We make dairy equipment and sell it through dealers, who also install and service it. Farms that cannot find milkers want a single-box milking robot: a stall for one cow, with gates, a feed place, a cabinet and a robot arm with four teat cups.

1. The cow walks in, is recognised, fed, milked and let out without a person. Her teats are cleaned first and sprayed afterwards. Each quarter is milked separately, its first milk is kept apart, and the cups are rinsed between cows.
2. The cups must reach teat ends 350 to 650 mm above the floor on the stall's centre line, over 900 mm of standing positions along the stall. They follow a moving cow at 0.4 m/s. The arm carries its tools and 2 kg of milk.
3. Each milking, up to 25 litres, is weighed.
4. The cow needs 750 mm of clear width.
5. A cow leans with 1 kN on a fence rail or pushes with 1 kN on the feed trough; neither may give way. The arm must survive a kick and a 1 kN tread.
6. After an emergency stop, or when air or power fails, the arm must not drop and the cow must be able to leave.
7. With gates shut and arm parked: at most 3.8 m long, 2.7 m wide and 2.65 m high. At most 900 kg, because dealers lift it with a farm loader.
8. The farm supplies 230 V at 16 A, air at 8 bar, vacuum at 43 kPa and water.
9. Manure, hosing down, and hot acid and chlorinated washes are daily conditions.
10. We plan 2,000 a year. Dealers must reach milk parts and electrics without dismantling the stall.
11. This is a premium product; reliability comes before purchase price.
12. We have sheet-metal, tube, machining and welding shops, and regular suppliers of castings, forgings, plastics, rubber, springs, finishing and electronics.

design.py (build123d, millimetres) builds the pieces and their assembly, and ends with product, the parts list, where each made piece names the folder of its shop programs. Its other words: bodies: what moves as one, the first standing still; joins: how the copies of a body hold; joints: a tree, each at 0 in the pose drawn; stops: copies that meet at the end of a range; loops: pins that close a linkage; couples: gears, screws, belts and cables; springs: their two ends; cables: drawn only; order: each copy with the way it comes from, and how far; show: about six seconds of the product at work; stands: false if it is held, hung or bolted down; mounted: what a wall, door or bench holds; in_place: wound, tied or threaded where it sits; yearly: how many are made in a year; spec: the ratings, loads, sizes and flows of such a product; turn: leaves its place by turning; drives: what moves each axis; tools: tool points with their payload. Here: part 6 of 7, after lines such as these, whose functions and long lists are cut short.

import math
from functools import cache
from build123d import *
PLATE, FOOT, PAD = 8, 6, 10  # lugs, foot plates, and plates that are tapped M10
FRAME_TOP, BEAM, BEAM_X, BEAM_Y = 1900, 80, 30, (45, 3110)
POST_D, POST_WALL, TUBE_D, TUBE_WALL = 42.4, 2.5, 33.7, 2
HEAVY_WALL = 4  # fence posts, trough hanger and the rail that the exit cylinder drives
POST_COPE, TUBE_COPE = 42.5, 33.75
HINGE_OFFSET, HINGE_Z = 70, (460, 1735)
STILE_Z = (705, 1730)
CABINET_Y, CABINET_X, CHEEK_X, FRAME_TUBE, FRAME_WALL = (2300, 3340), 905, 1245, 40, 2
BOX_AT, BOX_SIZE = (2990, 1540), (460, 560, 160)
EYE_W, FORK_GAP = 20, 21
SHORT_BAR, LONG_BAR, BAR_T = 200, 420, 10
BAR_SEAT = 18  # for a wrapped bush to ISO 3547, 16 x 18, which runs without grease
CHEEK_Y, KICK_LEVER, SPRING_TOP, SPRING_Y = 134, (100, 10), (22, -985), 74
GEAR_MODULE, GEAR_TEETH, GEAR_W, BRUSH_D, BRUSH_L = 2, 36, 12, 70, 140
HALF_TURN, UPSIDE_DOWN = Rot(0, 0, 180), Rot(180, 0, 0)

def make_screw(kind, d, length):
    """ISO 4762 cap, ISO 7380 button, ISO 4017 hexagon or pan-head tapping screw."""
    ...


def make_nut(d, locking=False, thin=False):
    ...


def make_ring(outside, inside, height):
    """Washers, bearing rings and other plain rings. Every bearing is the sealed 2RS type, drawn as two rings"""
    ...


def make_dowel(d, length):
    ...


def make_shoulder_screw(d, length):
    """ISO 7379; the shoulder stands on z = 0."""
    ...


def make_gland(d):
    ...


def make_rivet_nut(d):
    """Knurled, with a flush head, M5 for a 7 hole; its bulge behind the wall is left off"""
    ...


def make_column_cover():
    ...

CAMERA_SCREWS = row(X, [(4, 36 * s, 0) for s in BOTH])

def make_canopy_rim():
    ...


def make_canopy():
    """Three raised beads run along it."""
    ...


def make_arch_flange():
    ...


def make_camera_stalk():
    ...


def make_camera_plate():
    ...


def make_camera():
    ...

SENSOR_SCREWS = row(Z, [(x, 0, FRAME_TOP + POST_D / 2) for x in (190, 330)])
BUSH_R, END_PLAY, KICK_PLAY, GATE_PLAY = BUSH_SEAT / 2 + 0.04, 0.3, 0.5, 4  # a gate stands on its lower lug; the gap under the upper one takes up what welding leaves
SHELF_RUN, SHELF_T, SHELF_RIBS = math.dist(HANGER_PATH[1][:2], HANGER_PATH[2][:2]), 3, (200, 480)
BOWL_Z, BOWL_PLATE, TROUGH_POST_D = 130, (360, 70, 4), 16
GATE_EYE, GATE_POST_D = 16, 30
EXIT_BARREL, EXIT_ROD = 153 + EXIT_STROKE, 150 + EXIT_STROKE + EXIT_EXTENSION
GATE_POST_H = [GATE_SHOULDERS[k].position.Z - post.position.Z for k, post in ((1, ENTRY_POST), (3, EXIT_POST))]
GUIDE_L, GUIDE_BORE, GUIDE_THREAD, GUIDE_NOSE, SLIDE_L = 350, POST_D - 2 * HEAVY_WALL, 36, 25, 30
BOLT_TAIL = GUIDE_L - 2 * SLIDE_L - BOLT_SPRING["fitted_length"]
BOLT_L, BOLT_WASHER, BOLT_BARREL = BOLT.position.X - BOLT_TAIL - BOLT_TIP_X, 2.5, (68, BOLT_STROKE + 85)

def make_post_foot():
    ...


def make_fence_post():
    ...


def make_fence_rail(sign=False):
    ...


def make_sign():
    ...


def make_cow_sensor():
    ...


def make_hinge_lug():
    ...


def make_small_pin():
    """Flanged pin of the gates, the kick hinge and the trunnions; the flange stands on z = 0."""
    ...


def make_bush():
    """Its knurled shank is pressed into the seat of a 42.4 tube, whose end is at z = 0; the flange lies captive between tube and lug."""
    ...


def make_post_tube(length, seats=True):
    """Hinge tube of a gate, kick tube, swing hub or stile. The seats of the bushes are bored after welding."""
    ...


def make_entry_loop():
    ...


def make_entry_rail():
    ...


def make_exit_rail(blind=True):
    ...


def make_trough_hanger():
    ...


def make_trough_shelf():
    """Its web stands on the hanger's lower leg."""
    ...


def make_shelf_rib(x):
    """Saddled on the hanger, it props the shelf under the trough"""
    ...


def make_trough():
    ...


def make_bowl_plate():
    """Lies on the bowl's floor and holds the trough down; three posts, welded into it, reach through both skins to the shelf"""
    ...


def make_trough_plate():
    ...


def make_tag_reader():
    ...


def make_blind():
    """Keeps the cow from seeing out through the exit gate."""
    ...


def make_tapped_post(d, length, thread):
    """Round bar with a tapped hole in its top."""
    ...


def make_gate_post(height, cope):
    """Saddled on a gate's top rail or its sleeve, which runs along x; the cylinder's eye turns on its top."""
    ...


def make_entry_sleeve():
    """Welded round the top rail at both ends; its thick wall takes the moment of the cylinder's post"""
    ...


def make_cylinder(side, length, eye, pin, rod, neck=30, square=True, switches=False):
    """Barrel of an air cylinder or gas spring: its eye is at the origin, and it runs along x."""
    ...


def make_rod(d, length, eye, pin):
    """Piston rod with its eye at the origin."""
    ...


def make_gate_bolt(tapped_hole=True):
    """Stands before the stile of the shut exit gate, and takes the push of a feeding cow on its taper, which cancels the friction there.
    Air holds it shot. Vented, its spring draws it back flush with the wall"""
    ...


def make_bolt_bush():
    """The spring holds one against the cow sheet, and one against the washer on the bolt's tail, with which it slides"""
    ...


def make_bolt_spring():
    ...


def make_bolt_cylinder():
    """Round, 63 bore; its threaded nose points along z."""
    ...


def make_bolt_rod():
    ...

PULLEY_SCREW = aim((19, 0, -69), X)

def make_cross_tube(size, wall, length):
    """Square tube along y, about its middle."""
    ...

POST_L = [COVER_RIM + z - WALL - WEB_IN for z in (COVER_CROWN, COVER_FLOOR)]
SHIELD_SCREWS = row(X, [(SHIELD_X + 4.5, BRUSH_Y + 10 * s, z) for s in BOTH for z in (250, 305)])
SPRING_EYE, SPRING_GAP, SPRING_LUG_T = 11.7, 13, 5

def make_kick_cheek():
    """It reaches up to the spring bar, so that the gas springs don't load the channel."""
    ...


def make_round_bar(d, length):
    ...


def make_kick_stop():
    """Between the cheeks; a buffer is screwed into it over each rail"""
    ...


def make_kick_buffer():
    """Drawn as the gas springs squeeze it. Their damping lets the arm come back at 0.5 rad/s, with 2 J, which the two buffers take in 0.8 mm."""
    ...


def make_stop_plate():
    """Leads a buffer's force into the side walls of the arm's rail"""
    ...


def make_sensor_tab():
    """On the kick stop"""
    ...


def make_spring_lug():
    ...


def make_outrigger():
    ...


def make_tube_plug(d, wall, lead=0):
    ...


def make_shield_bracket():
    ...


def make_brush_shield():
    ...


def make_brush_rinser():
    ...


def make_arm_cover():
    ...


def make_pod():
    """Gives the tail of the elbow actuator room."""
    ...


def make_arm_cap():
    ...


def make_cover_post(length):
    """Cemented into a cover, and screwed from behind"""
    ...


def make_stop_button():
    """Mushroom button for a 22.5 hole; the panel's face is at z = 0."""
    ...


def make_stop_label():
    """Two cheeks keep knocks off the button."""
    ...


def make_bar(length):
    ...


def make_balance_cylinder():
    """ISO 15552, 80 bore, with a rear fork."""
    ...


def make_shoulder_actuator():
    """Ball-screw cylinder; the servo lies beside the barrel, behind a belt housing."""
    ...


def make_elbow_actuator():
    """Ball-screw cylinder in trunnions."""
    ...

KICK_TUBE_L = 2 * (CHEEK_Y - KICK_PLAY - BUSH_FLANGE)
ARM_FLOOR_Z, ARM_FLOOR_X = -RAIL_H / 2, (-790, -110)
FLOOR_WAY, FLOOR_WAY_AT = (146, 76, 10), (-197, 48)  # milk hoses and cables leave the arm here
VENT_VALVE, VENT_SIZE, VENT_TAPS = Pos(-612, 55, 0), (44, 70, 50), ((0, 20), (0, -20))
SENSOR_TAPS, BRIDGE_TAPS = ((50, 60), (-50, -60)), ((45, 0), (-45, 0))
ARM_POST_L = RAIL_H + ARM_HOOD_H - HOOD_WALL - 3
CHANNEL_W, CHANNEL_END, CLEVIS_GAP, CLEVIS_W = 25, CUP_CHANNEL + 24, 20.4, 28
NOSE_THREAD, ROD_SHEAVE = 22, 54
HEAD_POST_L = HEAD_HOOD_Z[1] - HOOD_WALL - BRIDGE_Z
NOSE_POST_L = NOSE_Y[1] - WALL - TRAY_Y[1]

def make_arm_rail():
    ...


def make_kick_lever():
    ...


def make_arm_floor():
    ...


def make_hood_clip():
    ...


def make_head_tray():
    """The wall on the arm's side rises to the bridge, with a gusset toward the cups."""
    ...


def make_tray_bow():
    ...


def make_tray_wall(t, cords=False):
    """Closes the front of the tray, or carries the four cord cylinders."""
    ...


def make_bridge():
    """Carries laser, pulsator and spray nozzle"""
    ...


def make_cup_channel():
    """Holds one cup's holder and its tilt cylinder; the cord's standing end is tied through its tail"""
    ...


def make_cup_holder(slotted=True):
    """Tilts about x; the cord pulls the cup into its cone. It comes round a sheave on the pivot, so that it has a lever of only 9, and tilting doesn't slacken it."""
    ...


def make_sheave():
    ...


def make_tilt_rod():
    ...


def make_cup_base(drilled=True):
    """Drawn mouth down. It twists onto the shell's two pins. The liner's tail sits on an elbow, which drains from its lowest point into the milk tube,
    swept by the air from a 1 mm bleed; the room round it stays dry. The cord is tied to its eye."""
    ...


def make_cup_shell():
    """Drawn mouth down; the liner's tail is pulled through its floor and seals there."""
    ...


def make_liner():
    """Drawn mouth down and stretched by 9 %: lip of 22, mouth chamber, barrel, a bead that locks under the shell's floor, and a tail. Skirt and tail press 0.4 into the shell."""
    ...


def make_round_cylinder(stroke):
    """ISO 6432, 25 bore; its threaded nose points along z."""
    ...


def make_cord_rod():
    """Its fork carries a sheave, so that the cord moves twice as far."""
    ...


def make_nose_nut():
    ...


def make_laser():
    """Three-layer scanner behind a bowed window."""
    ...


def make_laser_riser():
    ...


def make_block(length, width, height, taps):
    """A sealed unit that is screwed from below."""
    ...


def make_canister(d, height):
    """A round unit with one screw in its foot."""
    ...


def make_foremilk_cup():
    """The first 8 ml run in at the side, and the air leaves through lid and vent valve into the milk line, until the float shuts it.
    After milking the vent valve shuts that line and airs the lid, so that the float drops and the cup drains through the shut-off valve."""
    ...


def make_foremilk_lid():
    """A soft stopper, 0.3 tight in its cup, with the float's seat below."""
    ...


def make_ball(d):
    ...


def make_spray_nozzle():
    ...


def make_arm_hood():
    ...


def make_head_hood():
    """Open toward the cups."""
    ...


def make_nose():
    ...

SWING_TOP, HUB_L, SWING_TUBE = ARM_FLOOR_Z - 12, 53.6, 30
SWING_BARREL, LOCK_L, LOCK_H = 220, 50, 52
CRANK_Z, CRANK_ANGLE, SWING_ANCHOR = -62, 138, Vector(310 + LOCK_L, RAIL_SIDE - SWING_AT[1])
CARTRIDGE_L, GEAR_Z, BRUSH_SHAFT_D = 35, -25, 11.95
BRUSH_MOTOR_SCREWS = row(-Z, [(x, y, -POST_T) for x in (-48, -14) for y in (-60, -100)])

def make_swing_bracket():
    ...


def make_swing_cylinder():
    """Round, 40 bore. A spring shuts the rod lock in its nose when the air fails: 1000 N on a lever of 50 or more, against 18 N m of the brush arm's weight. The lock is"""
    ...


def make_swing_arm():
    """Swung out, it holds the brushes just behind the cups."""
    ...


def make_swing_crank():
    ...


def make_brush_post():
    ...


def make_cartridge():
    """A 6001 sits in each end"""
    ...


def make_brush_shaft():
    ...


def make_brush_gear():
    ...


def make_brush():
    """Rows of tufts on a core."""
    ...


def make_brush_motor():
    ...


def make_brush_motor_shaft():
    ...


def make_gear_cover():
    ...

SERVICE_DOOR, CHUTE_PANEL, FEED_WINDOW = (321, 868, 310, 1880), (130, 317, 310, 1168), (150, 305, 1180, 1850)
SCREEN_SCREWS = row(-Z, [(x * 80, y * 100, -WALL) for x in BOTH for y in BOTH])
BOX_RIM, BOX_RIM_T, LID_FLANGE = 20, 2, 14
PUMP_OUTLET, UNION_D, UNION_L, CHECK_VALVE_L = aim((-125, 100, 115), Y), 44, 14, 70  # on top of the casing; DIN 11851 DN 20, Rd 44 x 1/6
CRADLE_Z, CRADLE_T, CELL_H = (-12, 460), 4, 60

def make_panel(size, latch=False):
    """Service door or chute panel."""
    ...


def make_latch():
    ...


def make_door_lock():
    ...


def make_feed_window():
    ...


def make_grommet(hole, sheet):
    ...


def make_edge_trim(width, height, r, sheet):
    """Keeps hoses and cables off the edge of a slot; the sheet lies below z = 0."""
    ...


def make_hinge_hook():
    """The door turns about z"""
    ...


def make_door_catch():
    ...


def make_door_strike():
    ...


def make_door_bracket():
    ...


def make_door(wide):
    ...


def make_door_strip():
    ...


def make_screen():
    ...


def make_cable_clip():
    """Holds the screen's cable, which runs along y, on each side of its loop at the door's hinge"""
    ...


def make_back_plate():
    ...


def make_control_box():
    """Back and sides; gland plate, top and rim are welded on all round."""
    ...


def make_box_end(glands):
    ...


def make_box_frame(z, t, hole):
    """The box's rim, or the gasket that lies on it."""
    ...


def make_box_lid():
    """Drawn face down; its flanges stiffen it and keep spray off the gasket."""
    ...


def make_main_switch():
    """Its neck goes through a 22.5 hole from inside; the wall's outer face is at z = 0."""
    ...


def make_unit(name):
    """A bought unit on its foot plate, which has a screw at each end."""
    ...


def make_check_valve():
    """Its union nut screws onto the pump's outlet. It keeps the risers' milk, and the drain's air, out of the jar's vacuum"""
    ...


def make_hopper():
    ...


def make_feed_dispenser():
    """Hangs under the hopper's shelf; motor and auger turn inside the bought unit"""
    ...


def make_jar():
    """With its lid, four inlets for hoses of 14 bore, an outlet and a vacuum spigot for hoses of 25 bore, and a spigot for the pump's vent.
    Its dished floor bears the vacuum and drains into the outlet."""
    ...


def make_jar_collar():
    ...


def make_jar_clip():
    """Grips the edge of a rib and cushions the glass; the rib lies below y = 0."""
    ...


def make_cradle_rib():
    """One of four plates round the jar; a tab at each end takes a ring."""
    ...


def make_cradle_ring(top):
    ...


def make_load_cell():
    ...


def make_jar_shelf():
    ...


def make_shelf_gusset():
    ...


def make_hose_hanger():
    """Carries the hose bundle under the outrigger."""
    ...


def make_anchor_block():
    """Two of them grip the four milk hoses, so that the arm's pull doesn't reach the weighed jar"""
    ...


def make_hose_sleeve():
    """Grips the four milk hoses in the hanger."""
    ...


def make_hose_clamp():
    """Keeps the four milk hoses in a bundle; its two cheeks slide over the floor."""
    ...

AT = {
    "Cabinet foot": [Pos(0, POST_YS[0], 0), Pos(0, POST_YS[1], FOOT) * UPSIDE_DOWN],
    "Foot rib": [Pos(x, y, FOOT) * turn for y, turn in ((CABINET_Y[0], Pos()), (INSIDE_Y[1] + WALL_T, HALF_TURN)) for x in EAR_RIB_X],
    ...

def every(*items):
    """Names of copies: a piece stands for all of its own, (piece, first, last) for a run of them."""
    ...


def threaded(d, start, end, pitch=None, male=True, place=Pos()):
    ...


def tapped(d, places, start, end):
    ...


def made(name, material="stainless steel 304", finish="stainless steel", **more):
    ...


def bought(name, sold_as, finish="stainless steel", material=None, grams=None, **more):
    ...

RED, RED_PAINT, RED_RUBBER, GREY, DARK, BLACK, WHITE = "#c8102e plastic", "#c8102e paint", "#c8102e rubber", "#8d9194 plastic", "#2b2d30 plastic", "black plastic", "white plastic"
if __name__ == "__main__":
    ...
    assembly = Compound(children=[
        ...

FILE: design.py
        *[p * make_kick_cheek() for p in AT["Kick cheek"]],  # Kick cheek
        *[p * make_cross_tube(FRAME_TUBE, 3, 2 * CHEEK_Y) for p in AT["Spring bar"]],  # Spring bar
        *[p * make_spring_lug() for p in AT["Spring lug"]],  # Spring lug
        *[p * make_kick_stop() for p in AT["Kick stop"]],  # Kick stop
        *[p * make_kick_buffer() for p in AT["Kick buffer"]],  # Kick buffer
        *[p * make_sensor_tab() for p in AT["Sensor tab"]],  # Sensor tab
        *[p * make_round_bar(12, 50) for p in AT["Kick sensor"]],  # Kick sensor
        *[p * make_nut(12, thin=True) for p in AT["Sensor nut"]],  # Sensor nut
        *[p * make_outrigger() for p in AT["Outrigger"]],  # Outrigger
        *[p * make_hose_hanger() for p in AT["Hose hanger"]],  # Hose hanger
        *[p * make_shield_bracket() for p in AT["Shield bracket"]],  # Shield bracket
        *[p * make_tube_plug(22, 2) for p in AT["Tube plug"]],  # Tube plug
        *[p * make_hose_sleeve() for p in AT["Hose sleeve"]],  # Hose sleeve
        *[p * make_elbow_actuator() for p in AT["Elbow actuator"]],  # Elbow actuator
        *[p * make_rod(25, 670, EYE_W, 16) for p in AT["Elbow actuator rod"]],  # Elbow actuator rod
        *[p * make_small_pin() for p in AT["Small pin"]],  # Small pin
        *[p * make_screw("hex", 5, 12) for p in AT["Pin screw"]],  # Pin screw
        *[p * make_shoulder_actuator() for p in AT["Shoulder actuator"]],  # Shoulder actuator
        *[p * make_rod(25, 700, EYE_W, 16) for p in AT["Shoulder actuator rod"]],  # Shoulder actuator rod
        *[p * make_bar(SHORT_BAR) for p in AT["Short bar"]],  # Short bar
        *[p * make_ring(BAR_SEAT + 0.04, 16.02, BAR_T) for p in AT["Bar bush"]],  # Bar bush
        *[p * make_bar(LONG_BAR) for p in AT["Long bar"]],  # Long bar
        *[p * make_balance_cylinder() for p in AT["Balance cylinder"]],  # Balance cylinder
        *[p * make_rod(25, 520, EYE_W, 16) for p in AT["Balance cylinder rod"]],  # Balance cylinder rod
        *[p * make_ring(30, 17, 3) for p in AT["Head washer"]],  # Head washer
        *[p * make_shoulder_screw(16, 40) for p in AT["Rod bolt"]],  # Rod bolt
        *[p * make_shoulder_screw(16, 30) for p in AT["Bar bolt"]],  # Bar bolt
        *[p * make_ring(24, 13, 2.5) for p in AT["Nut washer"]],  # Nut washer
        *[p * make_nut(12, True) for p in AT["Pin nut"]],  # Pin nut
        *[p * make_post_tube(KICK_TUBE_L) for p in AT["Kick tube"]],  # Kick tube
        *[p * make_kick_lever() for p in AT["Kick lever"]],  # Kick lever
        *[p * make_arm_rail() for p in AT["Arm rail"]],  # Arm rail
        *[p * make_stop_plate() for p in AT["Stop plate"]],  # Stop plate
        *[p * make_arm_floor() for p in AT["Arm floor"]],  # Arm floor
        *[p * make_swing_bracket() for p in AT["Swing bracket"]],  # Swing bracket
        *[p * make_tapped_post(20, ARM_FLOOR_Z - CRANK_Z, 8) for p in AT["Swing post"]],  # Swing post
        *[p * make_hood_clip() for p in AT["Hood clip"]],  # Hood clip
        *[p * make_tapped_post(16, ARM_POST_L, 6) for p in AT["Arm post"]],  # Arm post
        *[p * make_head_tray() for p in AT["Head tray"]],  # Head tray
        *[p * make_tray_bow() for p in AT["Tray bow"]],  # Tray bow
        *[p * make_tray_wall(3) for p in AT["Tray front"]],  # Tray front
        *[p * make_tray_wall(FOOT, True) for p in AT["Bulkhead"]],  # Bulkhead
        *[p * make_tapped_post(16, NOSE_POST_L, 6) for p in AT["Nose post"]],  # Nose post
        *[p * make_bridge() for p in AT["Bridge"]],  # Bridge
        *[p * make_tapped_post(16, HEAD_POST_L, 6) for p in AT["Head post"]],  # Head post
        *[p * make_bush() for p in AT["Bush"]],  # Bush
        *[p * make_edge_trim(*FLOOR_WAY, 3) for p in AT["Floor trim"]],  # Floor trim
        *[p * make_canister(36, 85) for p in AT["Shut-off valve"]],  # Shut-off valve
        *[p * make_foremilk_cup() for p in AT["Foremilk cup"]],  # Foremilk cup
        *[p * make_ball(16) for p in AT["Float"]],  # Float
        *[p * make_foremilk_lid() for p in AT["Foremilk lid"]],  # Foremilk lid
        *[p * make_block(130, 150, 85, SENSOR_TAPS) for p in AT["Milk sensor"]],  # Milk sensor
        *[p * make_canister(80, 110) for p in AT["Vacuum buffer"]],  # Vacuum buffer
        *[p * make_canister(30, 45) for p in AT["Lead splitter"]],  # Lead splitter
        *[p * make_block(*VENT_SIZE, VENT_TAPS) for p in AT["Vent valve"]],  # Vent valve
        *[p * make_screw("button", 6, 12) for p in AT["Deck screw"]],  # Deck screw
        *[p * make_round_cylinder(125) for p in AT["Cord cylinder"]],  # Cord cylinder
        *[p * make_cord_rod() for p in AT["Cord cylinder rod"]],  # Cord cylinder rod
        *[p * make_nose_nut() for p in AT["Cord cylinder nut"]],  # Cord cylinder nut
        *[p * make_sheave() for p in AT["Sheave"]],  # Sheave
        *[p * make_dowel(6, 16) for p in AT["Sheave pin"]],  # Sheave pin
        *[p * make_cup_channel() for p in AT["Cup channel"]],  # Cup channel
        *[p * make_cup_holder() for p in AT["Cup holder"]],  # Cup holder
        *[p * make_cylinder(19, 72, 20, 6, 6, 14, False) for p in AT["Tilt cylinder"]],  # Tilt cylinder
        *[p * make_tilt_rod() for p in AT["Tilt cylinder rod"]],  # Tilt cylinder rod
        *[p * make_dowel(6, CLEVIS_W) for p in AT["Lever pin"]],  # Lever pin
        *[p * make_shoulder_screw(6, CHANNEL_W) for p in AT["Channel pin"]],  # Channel pin
        *[p * make_nut(5, True) for p in AT["Channel nut"]],  # Channel nut
        *[p * make_screw("button", 5, 8) for p in AT["Channel screw"]],  # Channel screw
        *[p * make_laser_riser() for p in AT["Laser riser"]],  # Laser riser
        *[p * make_laser() for p in AT["Laser"]],  # Laser
        *[p * make_block(130, 100, 60, BRIDGE_TAPS) for p in AT["Pulsator"]],  # Pulsator
        *[p * make_screw("button", 6, 40) for p in AT["Laser screw"]],  # Laser screw
        *[p * make_spray_nozzle() for p in AT["Spray nozzle"]],  # Spray nozzle
        *[p * make_nut(8) for p in AT["Nozzle nut"]],  # Nozzle nut
        *[p * make_post_tube(HUB_L) for p in AT["Swing hub"]],  # Swing hub
        *[p * make_swing_arm() for p in AT["Swing arm"]],  # Swing arm
        *[p * make_swing_crank() for p in AT["Swing crank"]],  # Swing crank
        *[p * make_brush_post() for p in AT["Brush post"]],  # Brush post
        *[p * make_round_bar(8, CARTRIDGE_L + BRUSH_L) for p in AT["Brush rod"]],  # Brush rod
        *[p * make_cartridge() for p in AT["Cartridge"]],  # Cartridge
        *[p * make_ring(17.1, 12, 8) for p in AT["Brush bearing inner ring"]],  # Brush bearing inner ring
        *[p * make_ring(28, 17.1, 8) for p in AT["Brush bearing outer ring"]],  # Brush bearing outer ring
        *[p * make_screw("button", 5, 10) for p in AT["Cartridge screw"]],  # Cartridge screw
        *[p * make_brush_shaft() for p in AT["Brush shaft"]],  # Brush shaft
        *[p * make_brush_motor() for p in AT["Brush motor"]],  # Brush motor
        *[p * make_brush_motor_shaft() for p in AT["Brush motor shaft"]],  # Brush motor shaft
        *[p * make_brush_gear() for p in AT["Brush gear"]],  # Brush gear
        *[p * make_dowel(4, 26) for p in AT["Gear pin"]],  # Gear pin
        *[p * make_ring(17, 12.2, 4) for p in AT["Brush spacer"]],  # Brush spacer
        *[p * make_brush() for p in AT["Brush"]],  # Brush
        *[p * make_dowel(4, 26) for p in AT["Brush pin"]],  # Brush pin
        *[p * make_gear_cover() for p in AT["Gear cover"]],  # Gear cover
        *[p * make_shoulder_screw(20, 60) for p in AT["Hub screw"]],  # Hub screw
        *[p * make_nut(16, thin=True) for p in AT["Hub nut"]],  # Hub nut
        *[p * make_swing_cylinder() for p in AT["Swing cylinder"]],  # Swing cylinder
        *[p * make_rod(12, 200 + LOCK_L, SPRING_EYE, 10) for p in AT["Swing cylinder rod"]],  # Swing cylinder rod
        *[p * make_shoulder_screw(10, 12) for p in AT["Eye screw"]],  # Eye screw
        *[p * make_cylinder(28, 165, SPRING_EYE, 10, 14, 22, False) for p in AT["Gas spring"]],  # Gas spring
        *[p * make_rod(14, 150, SPRING_EYE, 10) for p in AT["Gas spring rod"]],  # Gas spring rod
        *[p * make_ring(20, 10.5, 2) for p in AT["Spring head washer"]],  # Spring head washer
        *[p * make_shoulder_screw(10, 25) for p in AT["Spring bolt"]],  # Spring bolt
        *[p * make_nut(8, True) for p in AT["Spring nut"]],  # Spring nut
        *[p * make_brush_rinser() for p in AT["Brush rinser"]],  # Brush rinser
        *[p * make_brush_shield() for p in AT["Brush shield"]],  # Brush shield
        *[p * make_screw("button", 5, 12) for p in AT["Shield screw"]],  # Shield screw
        *[p * make_cup_shell() for p in AT["Cup shell"]],  # Cup shell
        *[p * make_liner() for p in AT["Liner"]],  # Liner
        *[p * make_cup_base() for p in AT["Cup base"]],  # Cup base
        *[p * make_arm_hood() for p in AT["Arm hood"]],  # Arm hood
        *[p * make_head_hood() for p in AT["Head hood"]],  # Head hood
        *[p * make_nose() for p in AT["Nose"]],  # Nose
        *[p * make_ring(12, 6.4, 1.6) for p in AT["Hood washer"]],  # Hood washer
        *[p * make_screw("button", 6, 16) for p in AT["Hood screw"]],  # Hood screw
        *[p * make_arm_cover() for p in AT["Arm cover"]],  # Arm cover
        *[p * make_pod() for p in AT["Pod"]],  # Pod
        *[p * make_cover_post(POST_L[0]) for p in AT["Long cover post"]],  # Long cover post
        *[p * make_cover_post(POST_L[1]) for p in AT["Short cover post"]],  # Short cover post
        *[p * make_stop_label() for p in AT["Stop label"]],  # Stop label
        *[p * make_stop_button() for p in AT["Stop button"]],  # Stop button
        *[p * make_ring(30, 22, 6) for p in AT["Button nut"]],  # Button nut
        *[p * make_arm_cap() for p in AT["Arm cap"]],  # Arm cap
        make_back_plate(),  # Back plate-1
        *[p * make_control_box() for p in AT["Control box"]],  # Control box
        *[p * make_box_end(True) for p in AT["Gland plate"]],  # Gland plate
        *[p * make_box_end(False) for p in AT["Box top"]],  # Box top
        *[p * make_box_frame(BOX_SIZE[2], BOX_RIM_T, 6.4) for p in AT["Box rim"]],  # Box rim
        *[p * make_box_frame(BOX_SIZE[2] + BOX_RIM_T, 2, 5.5) for p in AT["Box gasket"]],  # Box gasket
        *[p * make_grommet(16, 8) for p in AT["Plate grommet"]],  # Plate grommet
        *[p * make_gland(20) for p in AT["Mains gland"]],  # Mains gland
        *[p * make_ring(27, 20, 6) for p in AT["Mains gland nut"]],  # Mains gland nut
        *[p * make_main_switch() for p in AT["Main switch"]],  # Main switch
        *[p * make_unit("Drive supply") for p in AT["Drive supply"]],  # Drive supply
        *[p * make_unit("Control supply") for p in AT["Control supply"]],  # Control supply
        *[p * make_unit("Contactor") for p in AT["Contactor"]],  # Contactor
        *[p * make_unit("Controller") for p in AT["Controller"]],  # Controller
        *[p * make_unit("Safety relay") for p in AT["Safety relay"]],  # Safety relay
        *[p * make_unit("Stop contactor") for p in AT["Stop contactor"]],  # Stop contactor
        *[p * make_unit("Mains breaker") for p in AT["Mains breaker"]],  # Mains breaker
        *[p * make_unit("Brake chopper") for p in AT["Brake chopper"]],  # Brake chopper
        *[p * make_unit("Auger relay") for p in AT["Auger relay"]],  # Auger relay
        *[p * make_unit("Pump starter") for p in AT["Pump starter"]],  # Pump starter
        *[p * make_unit("Terminal strip") for p in AT["Terminal strip"]],  # Terminal strip
        *[p * make_unit("Valve terminal") for p in AT["Valve terminal"]],  # Valve terminal
        *[p * make_unit("Air service unit") for p in AT["Air service unit"]],  # Air service unit
        *[p * make_unit("Dump valve") for p in AT["Dump valve"]],  # Dump valve
        *[p * make_unit("Balance regulator") for p in AT["Balance regulator"]],  # Balance regulator
        *[p * make_unit("Vacuum gauge") for p in AT["Vacuum gauge"]],  # Vacuum gauge
        *[p * make_unit("Sanitary trap") for p in AT["Sanitary trap"]],  # Sanitary trap
        *[p * make_unit("Milk pump") for p in AT["Milk pump"]],  # Milk pump
        *[p * make_check_valve() for p in AT["Check valve"]],  # Check valve
        *[p * make_unit("Milk valves") for p in AT["Milk valves"]],  # Milk valves
        *[p * make_unit("Wash valves") for p in AT["Wash valves"]],  # Wash valves
        *[p * make_unit("Air tank") for p in AT["Air tank"]],  # Air tank
        *[p * make_feed_dispenser() for p in AT["Feed dispenser"]],  # Feed dispenser
        *[p * make_screw("button", 5, 12) for p in AT["Unit screw"]],  # Unit screw
        *[p * make_screw("button", 5, 10) for p in AT["Rear unit screw"]],  # Rear unit screw
        *[p * make_hopper() for p in AT["Hopper"]],  # Hopper
        *[p * make_rivet_nut(5) for p in AT["Rivet nut"]],  # Rivet nut
        *[p * make_screw("button", 5, 20) for p in AT["Hopper screw"]],  # Hopper screw
        *[p * make_screw("button", 6, 16) for p in AT["Plate screw"]],  # Plate screw
        *[p * make_box_lid() for p in AT["Box lid"]],  # Box lid
        *[p * make_screw("button", 5, 10) for p in AT["Lid screw"]],  # Lid screw
        *[p * make_cradle_ring(False) for p in AT["Cradle ring"]],  # Cradle ring
        *[p * make_ring(200, 80, 6) for p in AT["Jar pad"]],  # Jar pad
        *[p * make_jar() for p in AT["Jar"]],  # Jar
        *[p * make_jar_collar() for p in AT["Jar collar"]],  # Jar collar
        *[p * make_cradle_rib() for p in AT["Cradle rib"]],  # Cradle rib
        *[p * make_jar_clip() for p in AT["Jar clip"]],  # Jar clip
        *[p * make_cradle_ring(True) for p in AT["Cradle top"]],  # Cradle top
        *[p * make_load_cell() for p in AT["Load cell"]],  # Load cell
        *[p * make_screw("hex", 8, 12) for p in AT["Cell screw"]],  # Cell screw
        *[p * make_screw("button", 6, 10) for p in AT["Rib screw"]],  # Rib screw
        *[p * make_nut(6, True) for p in AT["Cradle nut"]],  # Cradle nut
        *[p * make_jar_shelf() for p in AT["Jar shelf"]],  # Jar shelf
        *[p * make_shelf_gusset() for p in AT["Shelf gusset"]],  # Shelf gusset
        *[p * make_screw("hex", 8, 20) for p in AT["Shelf screw"]],  # Shelf screw
        make_panel(SERVICE_DOOR, True),  # Service door-1
        *[p * make_latch() for p in AT["Latch"]],  # Latch
        *[p * make_door_lock() for p in AT["Door lock"]],  # Door lock
        *[p * make_ring(24, 19, 5) for p in AT["Latch nut"]],  # Latch nut
        make_panel(CHUTE_PANEL),  # Chute panel-1
        *[p * make_screw("button", 5, 8) for p in AT["Panel screw"]],  # Panel screw
        *[p * make_feed_window() for p in AT["Feed window"]],  # Feed window
        *[p * make_ring(44, 22.5, 4) for p in AT["Stop collar"]],  # Stop collar
        *[p * make_door_catch() for p in AT["Door catch"]],  # Door catch
        *[p * make_screw("button", 5, 30) for p in AT["Catch screw"]],  # Catch screw
        *[p * make_door(False) for p in AT["Narrow door"]],  # Narrow door
        *[p * make_door_bracket() for p in AT["Door bracket"]],  # Door bracket
        *[p * make_door_strike() for p in AT["Door strike"]],  # Door strike
        *[p * make_screen() for p in AT["Screen"]],  # Screen
        *[p * make_cable_clip() for p in AT["Cable clip"]],  # Cable clip
        *[p * make_screw("hex", 8, 20) for p in AT["Hinge bolt"]],  # Hinge bolt
        *[p * make_ring(16, 8.4, 1.6) for p in AT["Hinge washer"]],  # Hinge washer
        *[p * make_hinge_hook() for p in AT["Hinge hook"]],  # Hinge hook
        *[p * make_nut(8, True) for p in AT["Hinge nut"]],  # Hinge nut
        *[p * make_door(True) for p in AT["Wide door"]],  # Wide door
        *[p * make_door_strip() for p in AT["Door strip"]],  # Door strip
        make_column_cover(),  # Column cover-1
        *[p * make_screw("button", 5, 16) for p in AT["Cover screw"]],  # Cover screw
        *[p * make_post_foot() for p in AT["Post foot"]],  # Post foot
        *[p * make_fence_post() for p in AT["Fence post"]],  # Fence post
        *[p * make_fence_rail() for p in AT["Fence rail"]],  # Fence rail
        *[p * make_fence_rail(True) for p in AT["Sign rail"]],  # Sign rail
        *[p * make_arch_flange() for p in AT["Arch flange"]],  # Arch flange
        *[p * make_hinge_lug() for p in AT["Hinge lug"]],  # Hinge lug
        *[p * make_screw("hex", 10, 16) for p in AT["Flange bolt"]],  # Flange bolt
        *[p * make_ring(12.4, 7, 7) for p in AT["Short cable sleeve"]],  # Short cable sleeve
        *[p * make_sign() for p in AT["Sign"]],  # Sign
        *[p * make_cow_sensor() for p in AT["Cow sensor"]],  # Cow sensor
        *[p * make_screw("button", 6, 55) for p in AT["Sensor screw"]],  # Sensor screw
        *[p * make_entry_loop() for p in AT["Entry loop"]],  # Entry loop
        *[p * make_entry_rail() for p in AT["Entry rail"]],  # Entry rail
        *[p * make_post_tube(HINGE_Z[1] - HINGE_Z[0]) for p in AT["Hinge tube"]],  # Hinge tube
        *[p * make_entry_sleeve() for p in AT["Entry sleeve"]],  # Entry sleeve
        *[p * make_gate_post(GATE_POST_H[0], POST_COPE) for p in AT["Entry post"]],  # Entry post
        *[p * make_exit_rail() for p in AT["Exit rail"]],  # Exit rail
        *[p * make_exit_rail(False) for p in AT["Exit top rail"]],  # Exit top rail
        *[p * make_post_tube(STILE_Z[1] - STILE_Z[0], False) for p in AT["Exit stile"]],  # Exit stile
        *[p * make_trough_hanger() for p in AT["Trough hanger"]],  # Trough hanger
        *[p * make_trough_shelf() for p in AT["Trough shelf"]],  # Trough shelf
        *[p * make_shelf_rib(SHELF_RIBS[0]) for p in AT["Inner shelf rib"]],  # Inner shelf rib
        *[p * make_shelf_rib(SHELF_RIBS[1]) for p in AT["Outer shelf rib"]],  # Outer shelf rib
        *[p * make_gate_post(GATE_POST_H[1], TUBE_COPE) for p in AT["Exit post"]],  # Exit post
        *[p * make_tube_plug(42.4, 2.5) for p in AT["Stile plug"]],  # Stile plug
        *[p * make_tube_plug(POST_D, HEAVY_WALL, 6) for p in AT["Hanger plug"]],  # Hanger plug
        *[p * make_blind() for p in AT["Blind"]],  # Blind
        *[p * make_trough() for p in AT["Trough"]],  # Trough
        *[p * make_bowl_plate() for p in AT["Bowl plate"]],  # Bowl plate
        *[p * make_tapped_post(TROUGH_POST_D, BOWL_Z + BOWL_PLATE[2], 8) for p in AT["Trough post"]],  # Trough post
        *[p * make_trough_plate() for p in AT["Trough plate"]],  # Trough plate
        *[p * make_tag_reader() for p in AT["Tag reader"]],  # Tag reader
        *[p * make_screw("button", 5, 25) for p in AT["Reader screw"]],  # Reader screw
        *[p * make_screw("hex", 8, 16) for p in AT["Trough screw"]],  # Trough screw
        *[p * make_cylinder(63, 620, GATE_EYE - END_PLAY, 12, 20, switches=True) for p in AT["Entry cylinder"]],  # Entry cylinder
        *[p * make_rod(20, 738, GATE_EYE - END_PLAY, 12) for p in AT["Entry cylinder rod"]],  # Entry cylinder rod
        *[p * make_cylinder(63, EXIT_BARREL, GATE_EYE - END_PLAY, 12, 20, switches=True) for p in AT["Exit cylinder"]],  # Exit cylinder
        *[p * make_rod(20, EXIT_ROD, GATE_EYE - END_PLAY, 12) for p in AT["Exit cylinder rod"]],  # Exit cylinder rod
        *[p * make_shoulder_screw(12, 16) for p in AT["Gate screw"]],  # Gate screw
        *[p * make_gate_bolt() for p in AT["Gate bolt"]],  # Gate bolt
        *[p * make_bolt_bush() for p in AT["Bolt bush"]],  # Bolt bush
        *[p * make_bolt_spring() for p in AT["Bolt spring"]],  # Bolt spring
        *[p * make_bolt_cylinder() for p in AT["Bolt cylinder"]],  # Bolt cylinder
        *[p * make_bolt_rod() for p in AT["Bolt cylinder rod"]],  # Bolt cylinder rod
        *[p * make_camera_stalk() for p in AT["Camera stalk"]],  # Camera stalk
        *[p * make_camera_plate() for p in AT["Camera plate"]],  # Camera plate
        *[p * make_camera() for p in AT["Camera"]],  # Camera
        *[p * make_screw("button", 6, 12) for p in AT["Camera screw"]],  # Camera screw
        make_canopy_rim(),  # Canopy rim-1
        *[p * make_ring(12, 9, BEAM) for p in AT["Leg sleeve"]],  # Leg sleeve
        *[p * make_screw("hex", 8, 90) for p in AT["Leg bolt"]],  # Leg bolt
        *[p * make_nut(8) for p in AT["Leg nut"]],  # Leg nut
        make_canopy(),  # Canopy-1
        *[p * make_hose_clamp() for p in AT["Hose clamp"]],  # Hose clamp
        *[p * make_anchor_block() for p in AT["Anchor block"]],  # Anchor block
        *[p * make_screw("cap", 6, 50) for p in AT["Anchor screw"]],  # Anchor screw
    ])

product = {
    "name": "Single-box milking robot",
    "yearly": 2000,
    "pieces": {
        **made("Cabinet foot"), **made("Foot rib"), **made("Cabinet post"), **made("Short rail"), **made("Long rail"), **made("Back rail"), **made("Wall rail"), **made("Bolt rail"),
        **made("Bolt guide", threads=threaded(GUIDE_THREAD, 0, GUIDE_NOSE + 1, 1.5, False)), **made("Rail sleeve"), **made("Rear sheet"), **made("Nut plate"), **made("Rear cheek"),
        **made("Sill"), **made("Cow sheet"), **made("Chute"), **made("Chute neck"), **made("Shelf pad"), **made("Hopper shelf"), **made("Anchor plate"), **made("Front sheet"), **made("Roof"),
        **bought("Roof grommet", "rubber grommet for a 32 hole", "black rubber", "rubber EPDM", 5),
        **bought("Air grommet", "rubber grommet for a 26 hole", "black rubber", "rubber EPDM", 4),
        **bought("Large grommet", "rubber grommet for a 52 hole", "black rubber", "rubber EPDM", 7),
        **bought("Edge trim", "rubber edge trim for 2 mm sheet", "black rubber", "rubber EPDM", 25), **bought("Earth stud", "STUD M5x12"),
        **bought("Earth lug", "ring terminal M5 with serrated face", "stainless steel", "copper", 0.7), **bought("Earth nut", "ISO4032 M5"),
        **bought("Clinch nut", "CLINCH M5", material="hardened stainless steel A286", grams=0.7), **made("Column foot"), **made("Lower column"), **made("Upper column"), **made("Column cap"), **made("Brace"),
        **made("Knee plate"), **made("Foot gusset"), **made("Rinse side"), **made("Rinse tray"), **made("Rinse cheek"), **made("Cylinder lug"), **made("Cover strap"),
        **made("Belt web"), **made("Rinse head", "silicone", RED_RUBBER),

        **made("Rinse jet", threads=[{"male": True, "d": 12, "pitch": 1.75, "from": [0, 0, -1], "to": [0, 0, -15]}]), **bought("Jet nut", "ISO4032 M12"),
        **bought("Jet union", "push-in union for 8 tube", DARK, "acetal (POM)", 6), **made("Top beam"), **made("Arch pad"), **made("Beam sleeve"), **made("Lifting eye"),
        **made("Ridge rail"), **made("Wall sheet"), **made("Lower beam"), **made("Beam end"), **made("Guide strip"), **made("Rib"), **made("Rib bracket"),
        **made("Upper fascia"), **made("Lower fascia"), **made("Short fascia"), **made("Belt lug"), **made("Buffer lug"),
        **bought("Wear strip", "self-adhesive wear strip 25 x 2, cut to 600", BLACK, "PVC", 42),
        **bought("Beam grommet", "rubber grommet for a 46 hole", "black rubber", "rubber EPDM", 7),
        **bought("Long cable sleeve", "rubber cable sleeve for a 12 hole, 22 long", "black rubber", "rubber EPDM", 2), **bought("Beam bolt", "ISO4017 M8x20"),
        **bought("Column bolt", "ISO4017 M10x90"), **bought("Cabinet bolt", "ISO4017 M10x140"), **bought("Cabinet nut", "ISO4032 M10"),
        **made("Red panel", "aluminium 5052-H32", RED_PAINT), **bought("Panel stud", "STUD M5x12", RED_PAINT), **bought("Panel nut", "ISO4032 M5"),
        **made("Carriage foot"), **made("Keeper pad"), **made("Upright"), **made("Upright gusset"), **made("Elbow bar"), **made("Drive plate"), **made("Axle tube"),
        **made("Carriage head"), **made("Foot lug"), **made("Elbow lug"), **made("Node plate"), **made("Roller stud"), **made("Counter stud"),
        **bought("Roller inner ring", "BEARING 6205", "steel"), **bought("Roller outer ring", "BEARING 6205", "steel"), **bought("Roller bolt", "ISO4017 M10x100"),
        **bought("Counter bolt", "ISO4017 M10x60"), **made("Roller washer"), **bought("Roller nut", "ISO4032 M10"), **made("Roller spacer"), **made("Foot stud"),
        **bought("Stud bolt", "ISO4017 M10x20"), **made("Idler", "aluminium 6061-T6", "aluminium"), **bought("Idler bearing inner ring", "BEARING 6201", "steel"),
        **bought("Idler bearing outer ring", "BEARING 6201", "steel"), **made("Idler sleeve"), **made("Idler spacer"), **bought("Idler bolt", "ISO4762 M12x80"),
        **bought("Idler nut", "ISO4032 M12"),
        **bought("Carriage motor", "servo gear motor 48 V 400 W, planetary 10:1, keyed shaft, with brake, absolute encoder and CAN drive", DARK, "aluminium", 3300),
        **bought("Carriage motor shaft", "servo gear motor 48 V 400 W, planetary 10:1, keyed shaft, with brake, absolute encoder and CAN drive", "chrome", "stainless steel", 200),
        **bought("Pulley", "timing pulley T10, 22 teeth, 50 wide, bore 16 with keyway 5", "aluminium", "aluminium", 560, threads=tapped(6, [PULLEY_SCREW], 1, -11)),
        **bought("Pulley screw", "ISO4026 M6x12"), **bought("Belt loop", "open timing belt T10, 50 wide, steel cords", BLACK, "TPU", 50),
        **bought("Motor screw", "ISO4762 M6x16"), **bought("Chain grommet", "rubber grommet for a 52 hole", "black rubber", "rubber EPDM", 7),
        **bought("Small grommet", "rubber grommet for a 24 hole", "black rubber", "rubber EPDM", 3), **made("Node gasket", "rubber EPDM", "black rubber"),
        **made("Node cover", "PC", GREY),
        **bought("Node socket", "panel socket M12, A-coded, IP67, with leads and header plug", "stainless steel", "brass, nickel-plated", 14, threads=threaded(12, 0, -8, 1.5) + threaded(12, 4, 13, 1)),
        **bought("Socket nut", "ISO4035 M12x1.5"), **bought("Node plug", "moulded plug M12, A-coded, IP67", BLACK, "TPU", 12, threads=threaded(12, 5, 13, 1, False)),
        **bought("Socket cap", "sealing cap M12", BLACK, "PA6", 2, threads=threaded(12, 5, 13, 1, False)), **bought("Gland", "GLAND M16", BLACK),
        **bought("Gland nut", "panel nut M16 x 1.5", BLACK, "PA6", 1, threads=threaded(16, 0, 5, 1.5, False)), **made("Node board", "FR4", "green"),
        **bought("Board screw", "TAPPING 2.9x6.5"), **made("Keeper"), **bought("Keeper bolt", "ISO4017 M10x20"),
        **bought("Buffer", "rubber buffer 50 x 40, M10 stud", "black rubber", "rubber NBR", 130, threads=threaded(10, 0, -14)), **made("Belt shoe"),
        **bought("Tension nut", "ISO4032 M12"), **bought("Tension bolt", "ROD M12x75"), **bought("Belt", "open timing belt T10, 50 wide, steel cords", BLACK, "TPU", 400),
        **made("Belt clamp"), **bought("Clamp screw", "ISO4762 M8x25"), **bought("Pivot bearing inner ring", "BEARING 6205", "steel"),
        **bought("Pivot bearing outer ring", "BEARING 6205", "steel"), **made("Link side"), **made("Link box"), **made("Link bar"), **made("Link boss"),
        **made("Link deck"), **made("Link lug"), **made("Pivot pin"), **bought("Pivot screw", "ISO7380 M6x16"), **made("Hanging channel"), **made("Bar lug"),
        **made("Upper stay"), **made("Lower stay"), **made("Trunnion lug"), **made("Kick cheek"), **made("Spring bar"), **made("Spring lug"), **made("Kick stop"),
        **bought("Kick buffer", "polyurethane buffer 25 x 8, 92 Shore A, M6 stud", "black rubber", "TPU", 14, threads=threaded(6, 0, -12)), **made("Sensor tab"), **made("Stop plate"),
        **bought("Kick sensor", "inductive sensor M12 x 1, 24 V, range 4", "stainless steel", "stainless steel", 30, threads=threaded(12, 0, 42, 1)),
        **bought("Sensor nut", "lock nut M12 x 1", "stainless steel", "stainless steel", 6, threads=threaded(12, 0, 6, 1, False)), **made("Outrigger"),
        **made("Hose hanger"), **made("Shield bracket"), **bought("Tube plug", "tube plug for 22 x 2", BLACK, "LDPE", 4), **made("Hose sleeve", "TPE", "black rubber"),
        **bought("Elbow actuator", "electric cylinder 48 V 400 W, ball screw 16 x 8, stroke 500, with brake, absolute encoder and CAN drive", "aluminium", "aluminium", 5700),
        **bought("Elbow actuator rod", "electric cylinder 48 V 400 W, ball screw 16 x 8, stroke 500, with brake, absolute encoder and CAN drive", "chrome", "stainless steel", 1250),
        **made("Small pin"), **bought("Pin screw", "ISO4017 M5x12"),
        **bought("Shoulder actuator", "electric cylinder 48 V 400 W, ball screw 16 x 4, stroke 320, with brake, absolute encoder and CAN drive", "aluminium", "aluminium", 5600),
        **bought("Shoulder actuator rod", "electric cylinder 48 V 400 W, ball screw 16 x 4, stroke 320, with brake, absolute encoder and CAN drive", "chrome", "stainless steel", 1300),
        **made("Short bar"), **bought("Bar bush", "wrapped bush ISO 3547 16 x 18 x 10, bronze-backed, PTFE-lined", "bronze", "bronze", 4), **made("Long bar"),
        **bought("Balance cylinder", "air cylinder ISO 15552, 80 bore, stroke 320, with 24 V pressure transmitter", "aluminium", "aluminium", 4550),
        **bought("Balance cylinder rod", "air cylinder ISO 15552, 80 bore, stroke 320, with 24 V pressure transmitter", "chrome", "stainless steel", 1850),
        **bought("Head washer", "ISO7089 M16"),
        **bought("Rod bolt", "shoulder screw ISO 7379 16 x 40, M12", "zinc steel", "alloy steel 12.9, zinc flake", 105, threads=threaded(12, 0, -18)),
        **bought("Bar bolt", "shoulder screw ISO 7379 16 x 30, M12", "zinc steel", "alloy steel 12.9, zinc flake", 90, threads=threaded(12, 0, -18)),
        **bought("Nut washer", "ISO7089 M12"), **bought("Pin nut", "ISO7040 M12"), **made("Kick tube"), **made("Kick lever"), **made("Arm rail"), **made("Arm floor"),
        **made("Swing bracket"), **made("Swing post"), **made("Hood clip"), **made("Arm post"), **made("Head tray"), **made("Tray bow"), **made("Tray front"),
        **made("Bulkhead"), **made("Nose post"), **made("Bridge"), **made("Head post"), **made("Bush", "acetal (POM)", BLACK),
        **bought("Floor trim", "rubber edge trim for 3 mm sheet", "black rubber", "rubber EPDM", 22),
        **bought("Shut-off valve", "three-way milk valve 24 V 1.5 W, 12 bore, with foremilk drain", WHITE, "PPSU", 120, threads=tapped(6, [Pos()], 0, 14)),
        **made("Foremilk cup", "PP", WHITE), **bought("Float", "polypropylene ball 16", RED, "PP", 2, rattles=True),
        **made("Foremilk lid", "silicone", RED_RUBBER),
        **bought("Milk sensor", "four-channel milk sensor 24 V 3 W: colour, conductivity, temperature", GREY, "PPSU", 1300, threads=tapped(6, [Pos(*p) for p in SENSOR_TAPS], 0, 14)),
        **bought("Vacuum buffer", "vacuum vessel 0.4 l", WHITE, "PPSU", 260, threads=tapped(6, [Pos()], 0, 14)),
        **bought("Lead splitter", "sealed five-way splitter for valve leads, 24 V 4 A", BLACK, "TPU", 60, threads=tapped(6, [Pos()], 0, 14)),
        **bought("Vent valve", "four-channel 3/2 diaphragm valve 24 V 2 W, 4 bore, aired at rest", WHITE, "PPSU", 170, threads=tapped(6, [Pos(*p) for p in VENT_TAPS], 0, 14)),
        **bought("Deck screw", "ISO7380 M6x12"),
        **bought("Cord cylinder", "air cylinder ISO 6432, 25 bore, stroke 125, pulling", "stainless steel", "stainless steel", 300, threads=threaded(NOSE_THREAD, 0, 22, 1.5)),
        **bought("Cord cylinder rod", "air cylinder ISO 6432, 25 bore, stroke 125, pulling", "chrome", "stainless steel", 140),
        **bought("Cord cylinder nut", "mounting nut M22 x 1.5 for ISO 6432", "stainless steel", "stainless steel", 38, threads=threaded(NOSE_THREAD, 0, 10, 1.5, False)),
        **bought("Sheave", "cord sheave 22 x 6, bore 6", WHITE, "acetal (POM)", 2), **bought("Sheave pin", "ISO2338 6x16"), **made("Cup channel"),
        **made("Cup holder", "acetal (POM)", BLACK), **bought("Tilt cylinder", "air cylinder 16 bore, stroke 15", "stainless steel", "stainless steel", 70),
        **bought("Tilt cylinder rod", "air cylinder 16 bore, stroke 15", "chrome", "stainless steel", 20), **bought("Lever pin", "ISO2338 6x28"),
        **bought("Channel pin", "shoulder screw ISO 7379 6 x 25, M5", "stainless steel", "stainless steel A2", 9, threads=threaded(5, 0, -9.5)),
        **bought("Channel nut", "ISO7040 M5"), **bought("Channel screw", "ISO7380 M5x8"), **made("Laser riser", "acetal (POM)", BLACK),
        **bought("Laser", "three-layer teat laser scanner 24 V 8 W", DARK, "aluminium", 1200, threads=tapped(6, [Pos(*p) for p in BRIDGE_TAPS], 0, 14)),
        **bought("Pulsator", "four-channel pulsator and valve block 24 V 12 W, two switch inputs", GREY, "PA6", 900, threads=tapped(6, [Pos(*p) for p in BRIDGE_TAPS], 0, 14)),
        **bought("Laser screw", "ISO7380 M6x40"),
        **bought("Spray nozzle", "teat spray nozzle, M8", "stainless steel", "stainless steel", 35, threads=threaded(8, 0, -13)), **bought("Nozzle nut", "ISO4032 M8"),
        **made("Swing hub"), **made("Swing arm"), **made("Swing crank"), **made("Brush post"), **made("Brush rod"), **made("Cartridge"),
        **bought("Brush bearing inner ring", "BEARING 6001", "steel"), **bought("Brush bearing outer ring", "BEARING 6001", "steel"),
        **bought("Cartridge screw", "ISO7380 M5x10"), **made("Brush shaft"),
        **bought("Brush motor", "gear motor 24 V 40 W, 300 rpm, with CAN drive", DARK, "aluminium", 1500, threads=tapped(5, BRUSH_MOTOR_SCREWS, -5, -17)),
        **bought("Brush motor shaft", "gear motor 24 V 40 W, 300 rpm, with CAN drive", "chrome", "stainless steel", 60),
        **made("Brush gear", "acetal (POM)", WHITE), **bought("Gear pin", "ISO2338 4x26"), **made("Brush spacer"),
        **bought("Brush", "teat brush 70 x 140, bore 12", RED, "PA6", 140), **bought("Brush pin", "ISO2338 4x26"), **made("Gear cover", "ABS", DARK),
        **bought("Hub screw", "shoulder screw ISO 7379 20 x 60, M16", "zinc steel", "alloy steel 12.9, zinc flake", 245, threads=threaded(16, 0, -22)),
        **bought("Hub nut", "ISO4035 M16"),
        **bought("Swing cylinder", "round air cylinder, 40 bore, stroke 100, with spring-applied rod lock 1000 N and two end switches 24 V", "stainless steel", "stainless steel", 1050),
        **bought("Swing cylinder rod", "round air cylinder, 40 bore, stroke 100, with spring-applied rod lock 1000 N and two end switches 24 V", "chrome", "stainless steel", 205),
        **bought("Eye screw", "shoulder screw ISO 7379 10 x 12, M8", "zinc steel", "alloy steel 12.9, zinc flake", 22, threads=threaded(8, 0, -13)),
        **bought("Gas spring", "gas spring 14/28, stroke 50, 2500 N, oil-damped to extend at 50 mm/s", "black paint", "steel", 330),
        **bought("Gas spring rod", "gas spring 14/28, stroke 50, 2500 N, oil-damped to extend at 50 mm/s", "chrome", "stainless steel", 140), **bought("Spring head washer", "ISO7089 M10"),
        **bought("Spring bolt", "shoulder screw ISO 7379 10 x 25, M8", "zinc steel", "alloy steel 12.9, zinc flake", 30, threads=threaded(8, 0, -13)),
        **bought("Spring nut", "ISO7040 M8"), **bought("Brush rinser", "spray head with two nozzles", DARK, "PP", 260, threads=tapped(5, SHIELD_SCREWS, -4.5, -18)),
        **made("Brush shield"), **bought("Shield screw", "ISO7380 M5x12"), **made("Cup shell", "PPSU", WHITE),
        **bought("Liner", "milking liner, 22 mouth", RED_RUBBER, "silicone", 75), **made("Cup base", "PPSU", DARK), **made("Arm hood", "PA6-GF30", DARK),
        **made("Head hood", "PA6-GF30", DARK), **made("Nose", "ABS", DARK), **bought("Hood washer", "ISO7089 M6"), **bought("Hood screw", "ISO7380 M6x16"),
        **made("Arm cover", "ABS", RED), **made("Pod", "ABS", GREY), **made("Long cover post", "ABS", GREY), **made("Short cover post", "ABS", GREY),
        **bought("Stop label", "emergency stop ring with guard, yellow", "yellow plastic", "PVC", 18),
        **bought("Stop button", "emergency stop button 22.5, two break contacts, 24 V", RED, "PA6", 90, threads=threaded(22, 0, -45, 1.5)),
        **bought("Button nut", "panel nut M22 x 1.5", BLACK, "PA6", 3, threads=threaded(22, 0, 6, 1.5, False)), **made("Arm cap", "ABS", GREY),
        **made("Back plate", "aluminium 5052-H32", "aluminium"), **made("Control box"), **made("Gland plate"), **made("Box top"),
        **made("Box rim"), **made("Box gasket", "rubber EPDM", "black rubber"),
        **bought("Plate grommet", "rubber grommet for a 16 hole", "black rubber", "rubber EPDM", 2),
        **bought("Mains gland", "cable gland M20 x 1.5 with cord grip", BLACK, "PA6", 14, threads=threaded(20, 0, -8, 1.5)),
        **bought("Mains gland nut", "panel nut M20 x 1.5", BLACK, "PA6", 2, threads=threaded(20, 0, 6, 1.5, False)),
        **bought("Main switch", "two-pole main switch 230 V 25 A, lockable, IP65", RED, "PA6", 130, threads=threaded(22, -1, 10, 1.5)),
        **bought("Drive supply", "power supply 230 V to 48 V 42 A 2000 W, 63 A for 3 s", "aluminium", "aluminium", 3200),
        **bought("Control supply", "power supply 230 V to 24 V 10 A 240 W", "aluminium", "aluminium", 900),
        **bought("Contactor", "contactor 24 V coil, 48 V 80 A, with mirror contact", GREY, "PA6", 800),
        **bought("Controller", "industrial computer 24 V 25 W with CAN", DARK, "aluminium", 900),
        **bought("Safety relay", "two-channel safety relay 24 V", "yellow plastic", "PA6", 220),
        **bought("Stop contactor", "contactor 24 V coil, 24 V 16 A, with mirror contact", GREY, "PA6", 300),
        **bought("Mains breaker", "residual current breaker 230 V 16 A", WHITE, "PA6", 300),
        **bought("Brake chopper", "brake chopper with resistor, 48 V 100 W", "aluminium", "aluminium", 400),
        **bought("Auger relay", "relay 24 V coil, 24 V 6 A", GREY, "PA6", 70),
        **bought("Pump starter", "motor starter 24 V coil, 230 V 9 A, with overload relay 2.5 to 4 A", GREY, "PA6", 420),
        **bought("Terminal strip", "terminal strip with earth and fuses", GREY, "PA6", 500),
        **bought("Valve terminal", "valve terminal, ten 5/2 valves 24 V 1 W, eight switch inputs, with a zone of 4 bar", "aluminium", "aluminium", 1700),
        **bought("Air service unit", "filter regulator with shut-off, 8 bar", "aluminium", "aluminium", 950),
        **bought("Dump valve", "monitored safety exhaust and soft-start valve 24 V 3 W, 8 bar", "aluminium", "aluminium", 750),
        **bought("Balance regulator", "proportional pressure regulator 24 V with check valve", DARK, "aluminium", 600),
        **bought("Vacuum gauge", "vacuum gauge 0 to 100 kPa with 24 V transmitter", "stainless steel", "stainless steel", 300),
        **bought("Sanitary trap", "sanitary trap 2.5 l with float valve", WHITE, "PC", 1400),
        **bought("Milk pump", "hygienic centrifugal pump 230 V 550 W, top outlet with vent port", "stainless steel", "stainless steel", 13000,
                 threads=threaded(UNION_D, 0, -UNION_L, 4.23, place=PUMP_OUTLET)),
        **bought("Check valve", "hygienic non-return valve DN 20, opens at 5 kPa", "stainless steel", "stainless steel", 480, threads=threaded(UNION_D, 0, 2 - UNION_L, 4.23, False)),
        **bought("Milk valves", "block of three hygienic divert valves, air-operated, with pilots 24 V 1.5 W", "stainless steel", "stainless steel", 5200),
        **bought("Wash valves", "two solenoid valves 24 V 1.5 W, for water and teat spray", DARK, "PP", 350),
        **bought("Air tank", "air tank 10 l, 10 bar", "stainless steel", "stainless steel", 5200),
        **bought("Feed dispenser", "feed auger with gear motor 24 V 30 W", DARK, "PP", 3400), **bought("Unit screw", "ISO7380 M5x12"),
        **bought("Rear unit screw", "ISO7380 M5x10"), **made("Hopper", "HDPE", WHITE),
        **bought("Rivet nut", "knurled rivet nut M5, flush head", "stainless steel", "stainless steel", 2, threads=threaded(5, -5.5, -13, male=False)),
        **bought("Hopper screw", "ISO7380 M5x20"), **bought("Plate screw", "ISO7380 M6x16"), **made("Box lid", "stainless steel 304", RED_PAINT),
        **bought("Lid screw", "ISO7380 M5x10"), **made("Cradle ring"), **made("Jar pad", "rubber EPDM", "black rubber"),
        **bought("Jar", "glass milk receiver 35 l, four inlets", "clear", "glass", 7500),
        **bought("Jar collar", "glass milk receiver 35 l, four inlets", "red rubber", "silicone", 15), **made("Cradle rib"),
        **bought("Jar clip", "edge clip 60 for 3 sheet", WHITE, "PP", 10), **made("Cradle top"),
        **bought("Load cell", "S-type load cell 100 kg, 24 V, with amplifier, CAN interface and bus terminator", "stainless steel", "stainless steel", 620, threads=tapped(8, [Pos(), Pos(0, 0, CELL_H) * UPSIDE_DOWN], 0, 14)),
        **bought("Cell screw", "ISO4017 M8x12"), **bought("Rib screw", "ISO7380 M6x10"), **bought("Cradle nut", "ISO7040 M6"),
        **made("Jar shelf"), **made("Shelf gusset"), **bought("Shelf screw", "ISO4017 M8x20"), **made("Service door"),
        **bought("Latch", "flush door handle, M19 x 1", BLACK, "PA6", 70, threads=threaded(19, 0, -14, 1)),
        **bought("Door lock", "quarter-turn lock M19 x 1, 7 square", BLACK, "PA6", 25, threads=threaded(19, 0, -14, 1)),
        **bought("Latch nut", "panel nut M19 x 1", BLACK, "PA6", 2, threads=threaded(19, 0, 5, 1, False)), **made("Chute panel"), **bought("Panel screw", "ISO7380 M5x8"),
        **made("Feed window", "PETG", WHITE), **bought("Stop collar", "emergency stop collar, yellow", "yellow plastic", "PA6", 5),
        **bought("Door catch", "magnetic door catch 40 N", BLACK, "PA6", 30), **bought("Catch screw", "ISO7380 M5x30"), **made("Narrow door", "ABS", RED),
        **made("Door bracket"), **bought("Door strike", "strike block of the magnetic catch", "stainless steel", "stainless steel 430", 22),
        **bought("Screen", "touch screen 12 inch, 24 V 15 W, IP65", BLACK, "glass", 1500, threads=tapped(5, SCREEN_SCREWS, -3, -13)),
        **bought("Cable clip", "cable clip for 6, adhesive base 25 x 25", BLACK, "PA6", 2), **bought("Hinge bolt", "ISO4017 M8x20"), **bought("Hinge washer", "NYLON M8", WHITE), **made("Hinge hook"),
        **bought("Hinge nut", "ISO7040 M8"), **made("Wide door", "ABS", RED), **made("Door strip"),
        **made("Column cover", "ABS", RED), **bought("Cover screw", "ISO7380 M5x16"), **made("Post foot"), **made("Fence post"),
        **made("Fence rail"), **made("Sign rail"), **made("Arch flange"), **made("Hinge lug"), **bought("Flange bolt", "ISO4017 M10x16"),
        **bought("Short cable sleeve", "rubber cable sleeve for a 12 hole, 7 long", "black rubber", "rubber EPDM", 0.7), **made("Sign", "ABS", RED),
        **bought("Cow sensor", "cow presence sensor 24 V 2 W", "#55585b plastic", "PA6", 800, threads=tapped(6, SENSOR_SCREWS, -POST_D, -60)),
        **bought("Sensor screw", "ISO7380 M6x55"), **made("Entry loop"), **made("Entry rail"), **made("Hinge tube"), **made("Entry sleeve"), **made("Entry post"), **made("Exit rail"),
        **made("Exit top rail"), **made("Exit stile"), **made("Trough hanger"), **made("Trough shelf"), **made("Inner shelf rib"), **made("Outer shelf rib"),
        **made("Exit post"), **bought("Stile plug", "tube plug for 42.4 x 2.5", BLACK, "LDPE", 8), **bought("Hanger plug", "tube plug for 42.4 x 4, with a cable grip of 6", BLACK, "LDPE", 8),
        **made("Blind", "PP", "#b9d3e0 plastic"), **made("Trough", "HDPE", BLACK),
        **made("Bowl plate"), **made("Trough post"),
        **made("Trough plate"), **bought("Tag reader", "RFID tag reader 24 V 3 W", BLACK, "PA6", 350), **bought("Reader screw", "ISO7380 M5x25"),
        **bought("Trough screw", "ISO4017 M8x16"),
        **bought("Entry cylinder", "air cylinder ISO 15552, 50 bore, stroke 470, rod extended by 88, with two end switches 24 V", "aluminium", "aluminium", 3200),
        **bought("Entry cylinder rod", "air cylinder ISO 15552, 50 bore, stroke 470, rod extended by 88, with two end switches 24 V", "chrome", "stainless steel", 1800),
        **bought("Exit cylinder", "air cylinder ISO 15552, 50 bore, stroke 230, rod extended by 228, with two end switches 24 V", "aluminium", "aluminium", 2200),
        **bought("Exit cylinder rod", "air cylinder ISO 15552, 50 bore, stroke 230, rod extended by 228, with two end switches 24 V", "chrome", "stainless steel", 1500),
        **bought("Gate screw", "shoulder screw ISO 7379 12 x 16, M10", "zinc steel", "alloy steel 12.9, zinc flake", 38, threads=threaded(10, 0, -16)),
        **made("Gate bolt", "phosphor bronze", "bronze"), **made("Bolt bush", "acetal (POM)", BLACK), **made("Bolt spring"),
        **bought("Bolt cylinder", "round air cylinder, 63 bore, stroke 80, rod 16, nose M36 x 1.5, with two end switches 24 V", "stainless steel", "stainless steel", 1500,
                 threads=threaded(GUIDE_THREAD, 0, GUIDE_NOSE, 1.5)),
        **bought("Bolt cylinder rod", "round air cylinder, 63 bore, stroke 80, rod 16, nose M36 x 1.5, with two end switches 24 V", "chrome", "stainless steel", 260,
                 threads=threaded(12, BOLT_TAIL - BOLT_WASHER, BOLT_TAIL - BOLT_WASHER + 24, 1.25)),
        **made("Camera stalk"), **made("Camera plate"), **bought("Camera", "3D camera 24 V 10 W", DARK, "aluminium", 1100, threads=tapped(6, CAMERA_SCREWS, -4, -18)),
        **bought("Camera screw", "ISO7380 M6x12"), **made("Canopy rim"), **made("Leg sleeve"), **bought("Leg bolt", "ISO4017 M8x90"), **bought("Leg nut", "ISO4032 M8"),
        **made("Canopy", "ABS", RED), **made("Hose clamp", "PP", WHITE),
        **made("Anchor block", "aluminium 6061-T6", "aluminium"), **bought("Anchor screw", "ISO4762 M6x50"),
    },
    "bodies": {
        "frame": [],
        "carriage": every(
            "Carriage foot", "Keeper pad", "Upright", "Elbow bar", "Drive plate", ("Axle tube", 1), "Carriage head", "Foot lug", "Elbow lug", "Node plate",
            "Upright gusset", "Roller stud", "Counter stud", "Roller inner ring", "Roller bolt", "Counter bolt", "Roller washer", "Roller nut", "Roller spacer", "Foot stud", "Stud bolt", "Idler bearing inner ring",
            "Idler sleeve", "Idler spacer", "Idler bolt", "Idler nut", "Carriage motor", "Belt loop", "Motor screw", ("Chain grommet", 1), ("Small grommet", 1), ("Node gasket", 1),
            ("Node cover", 1), ("Node socket", 1, 4), ("Socket nut", 1, 4), ("Node plug", 1, 3), ("Socket cap", 1), ("Node board", 1), ("Board screw", 1, 4), ("Unit screw", 41, 42), "Keeper",
            "Keeper bolt", ("Pivot bearing outer ring", 1, 2), ("Head washer", 1, 3), ("Rod bolt", 1, 3), ("Nut washer", 1, 3), ("Pin nut", 1, 3)),
        "roller 1": every(("Roller outer ring", 1)),
        "roller 2": every(("Roller outer ring", 2)),
        "roller 3": every(("Roller outer ring", 3)),
        "roller 4": every(("Roller outer ring", 4)),
        "roller 5": every(("Roller outer ring", 5)),
        "idler 1": every(("Idler", 1), ("Idler bearing outer ring", 1, 2)),
        "idler 2": every(("Idler", 2), ("Idler bearing outer ring", 3, 4)),
        "pulley": every("Carriage motor shaft", "Pulley", "Pulley screw"),
        **{f"roller {k}": every(("Roller outer ring", k)) for k in (6, 7, 8)},
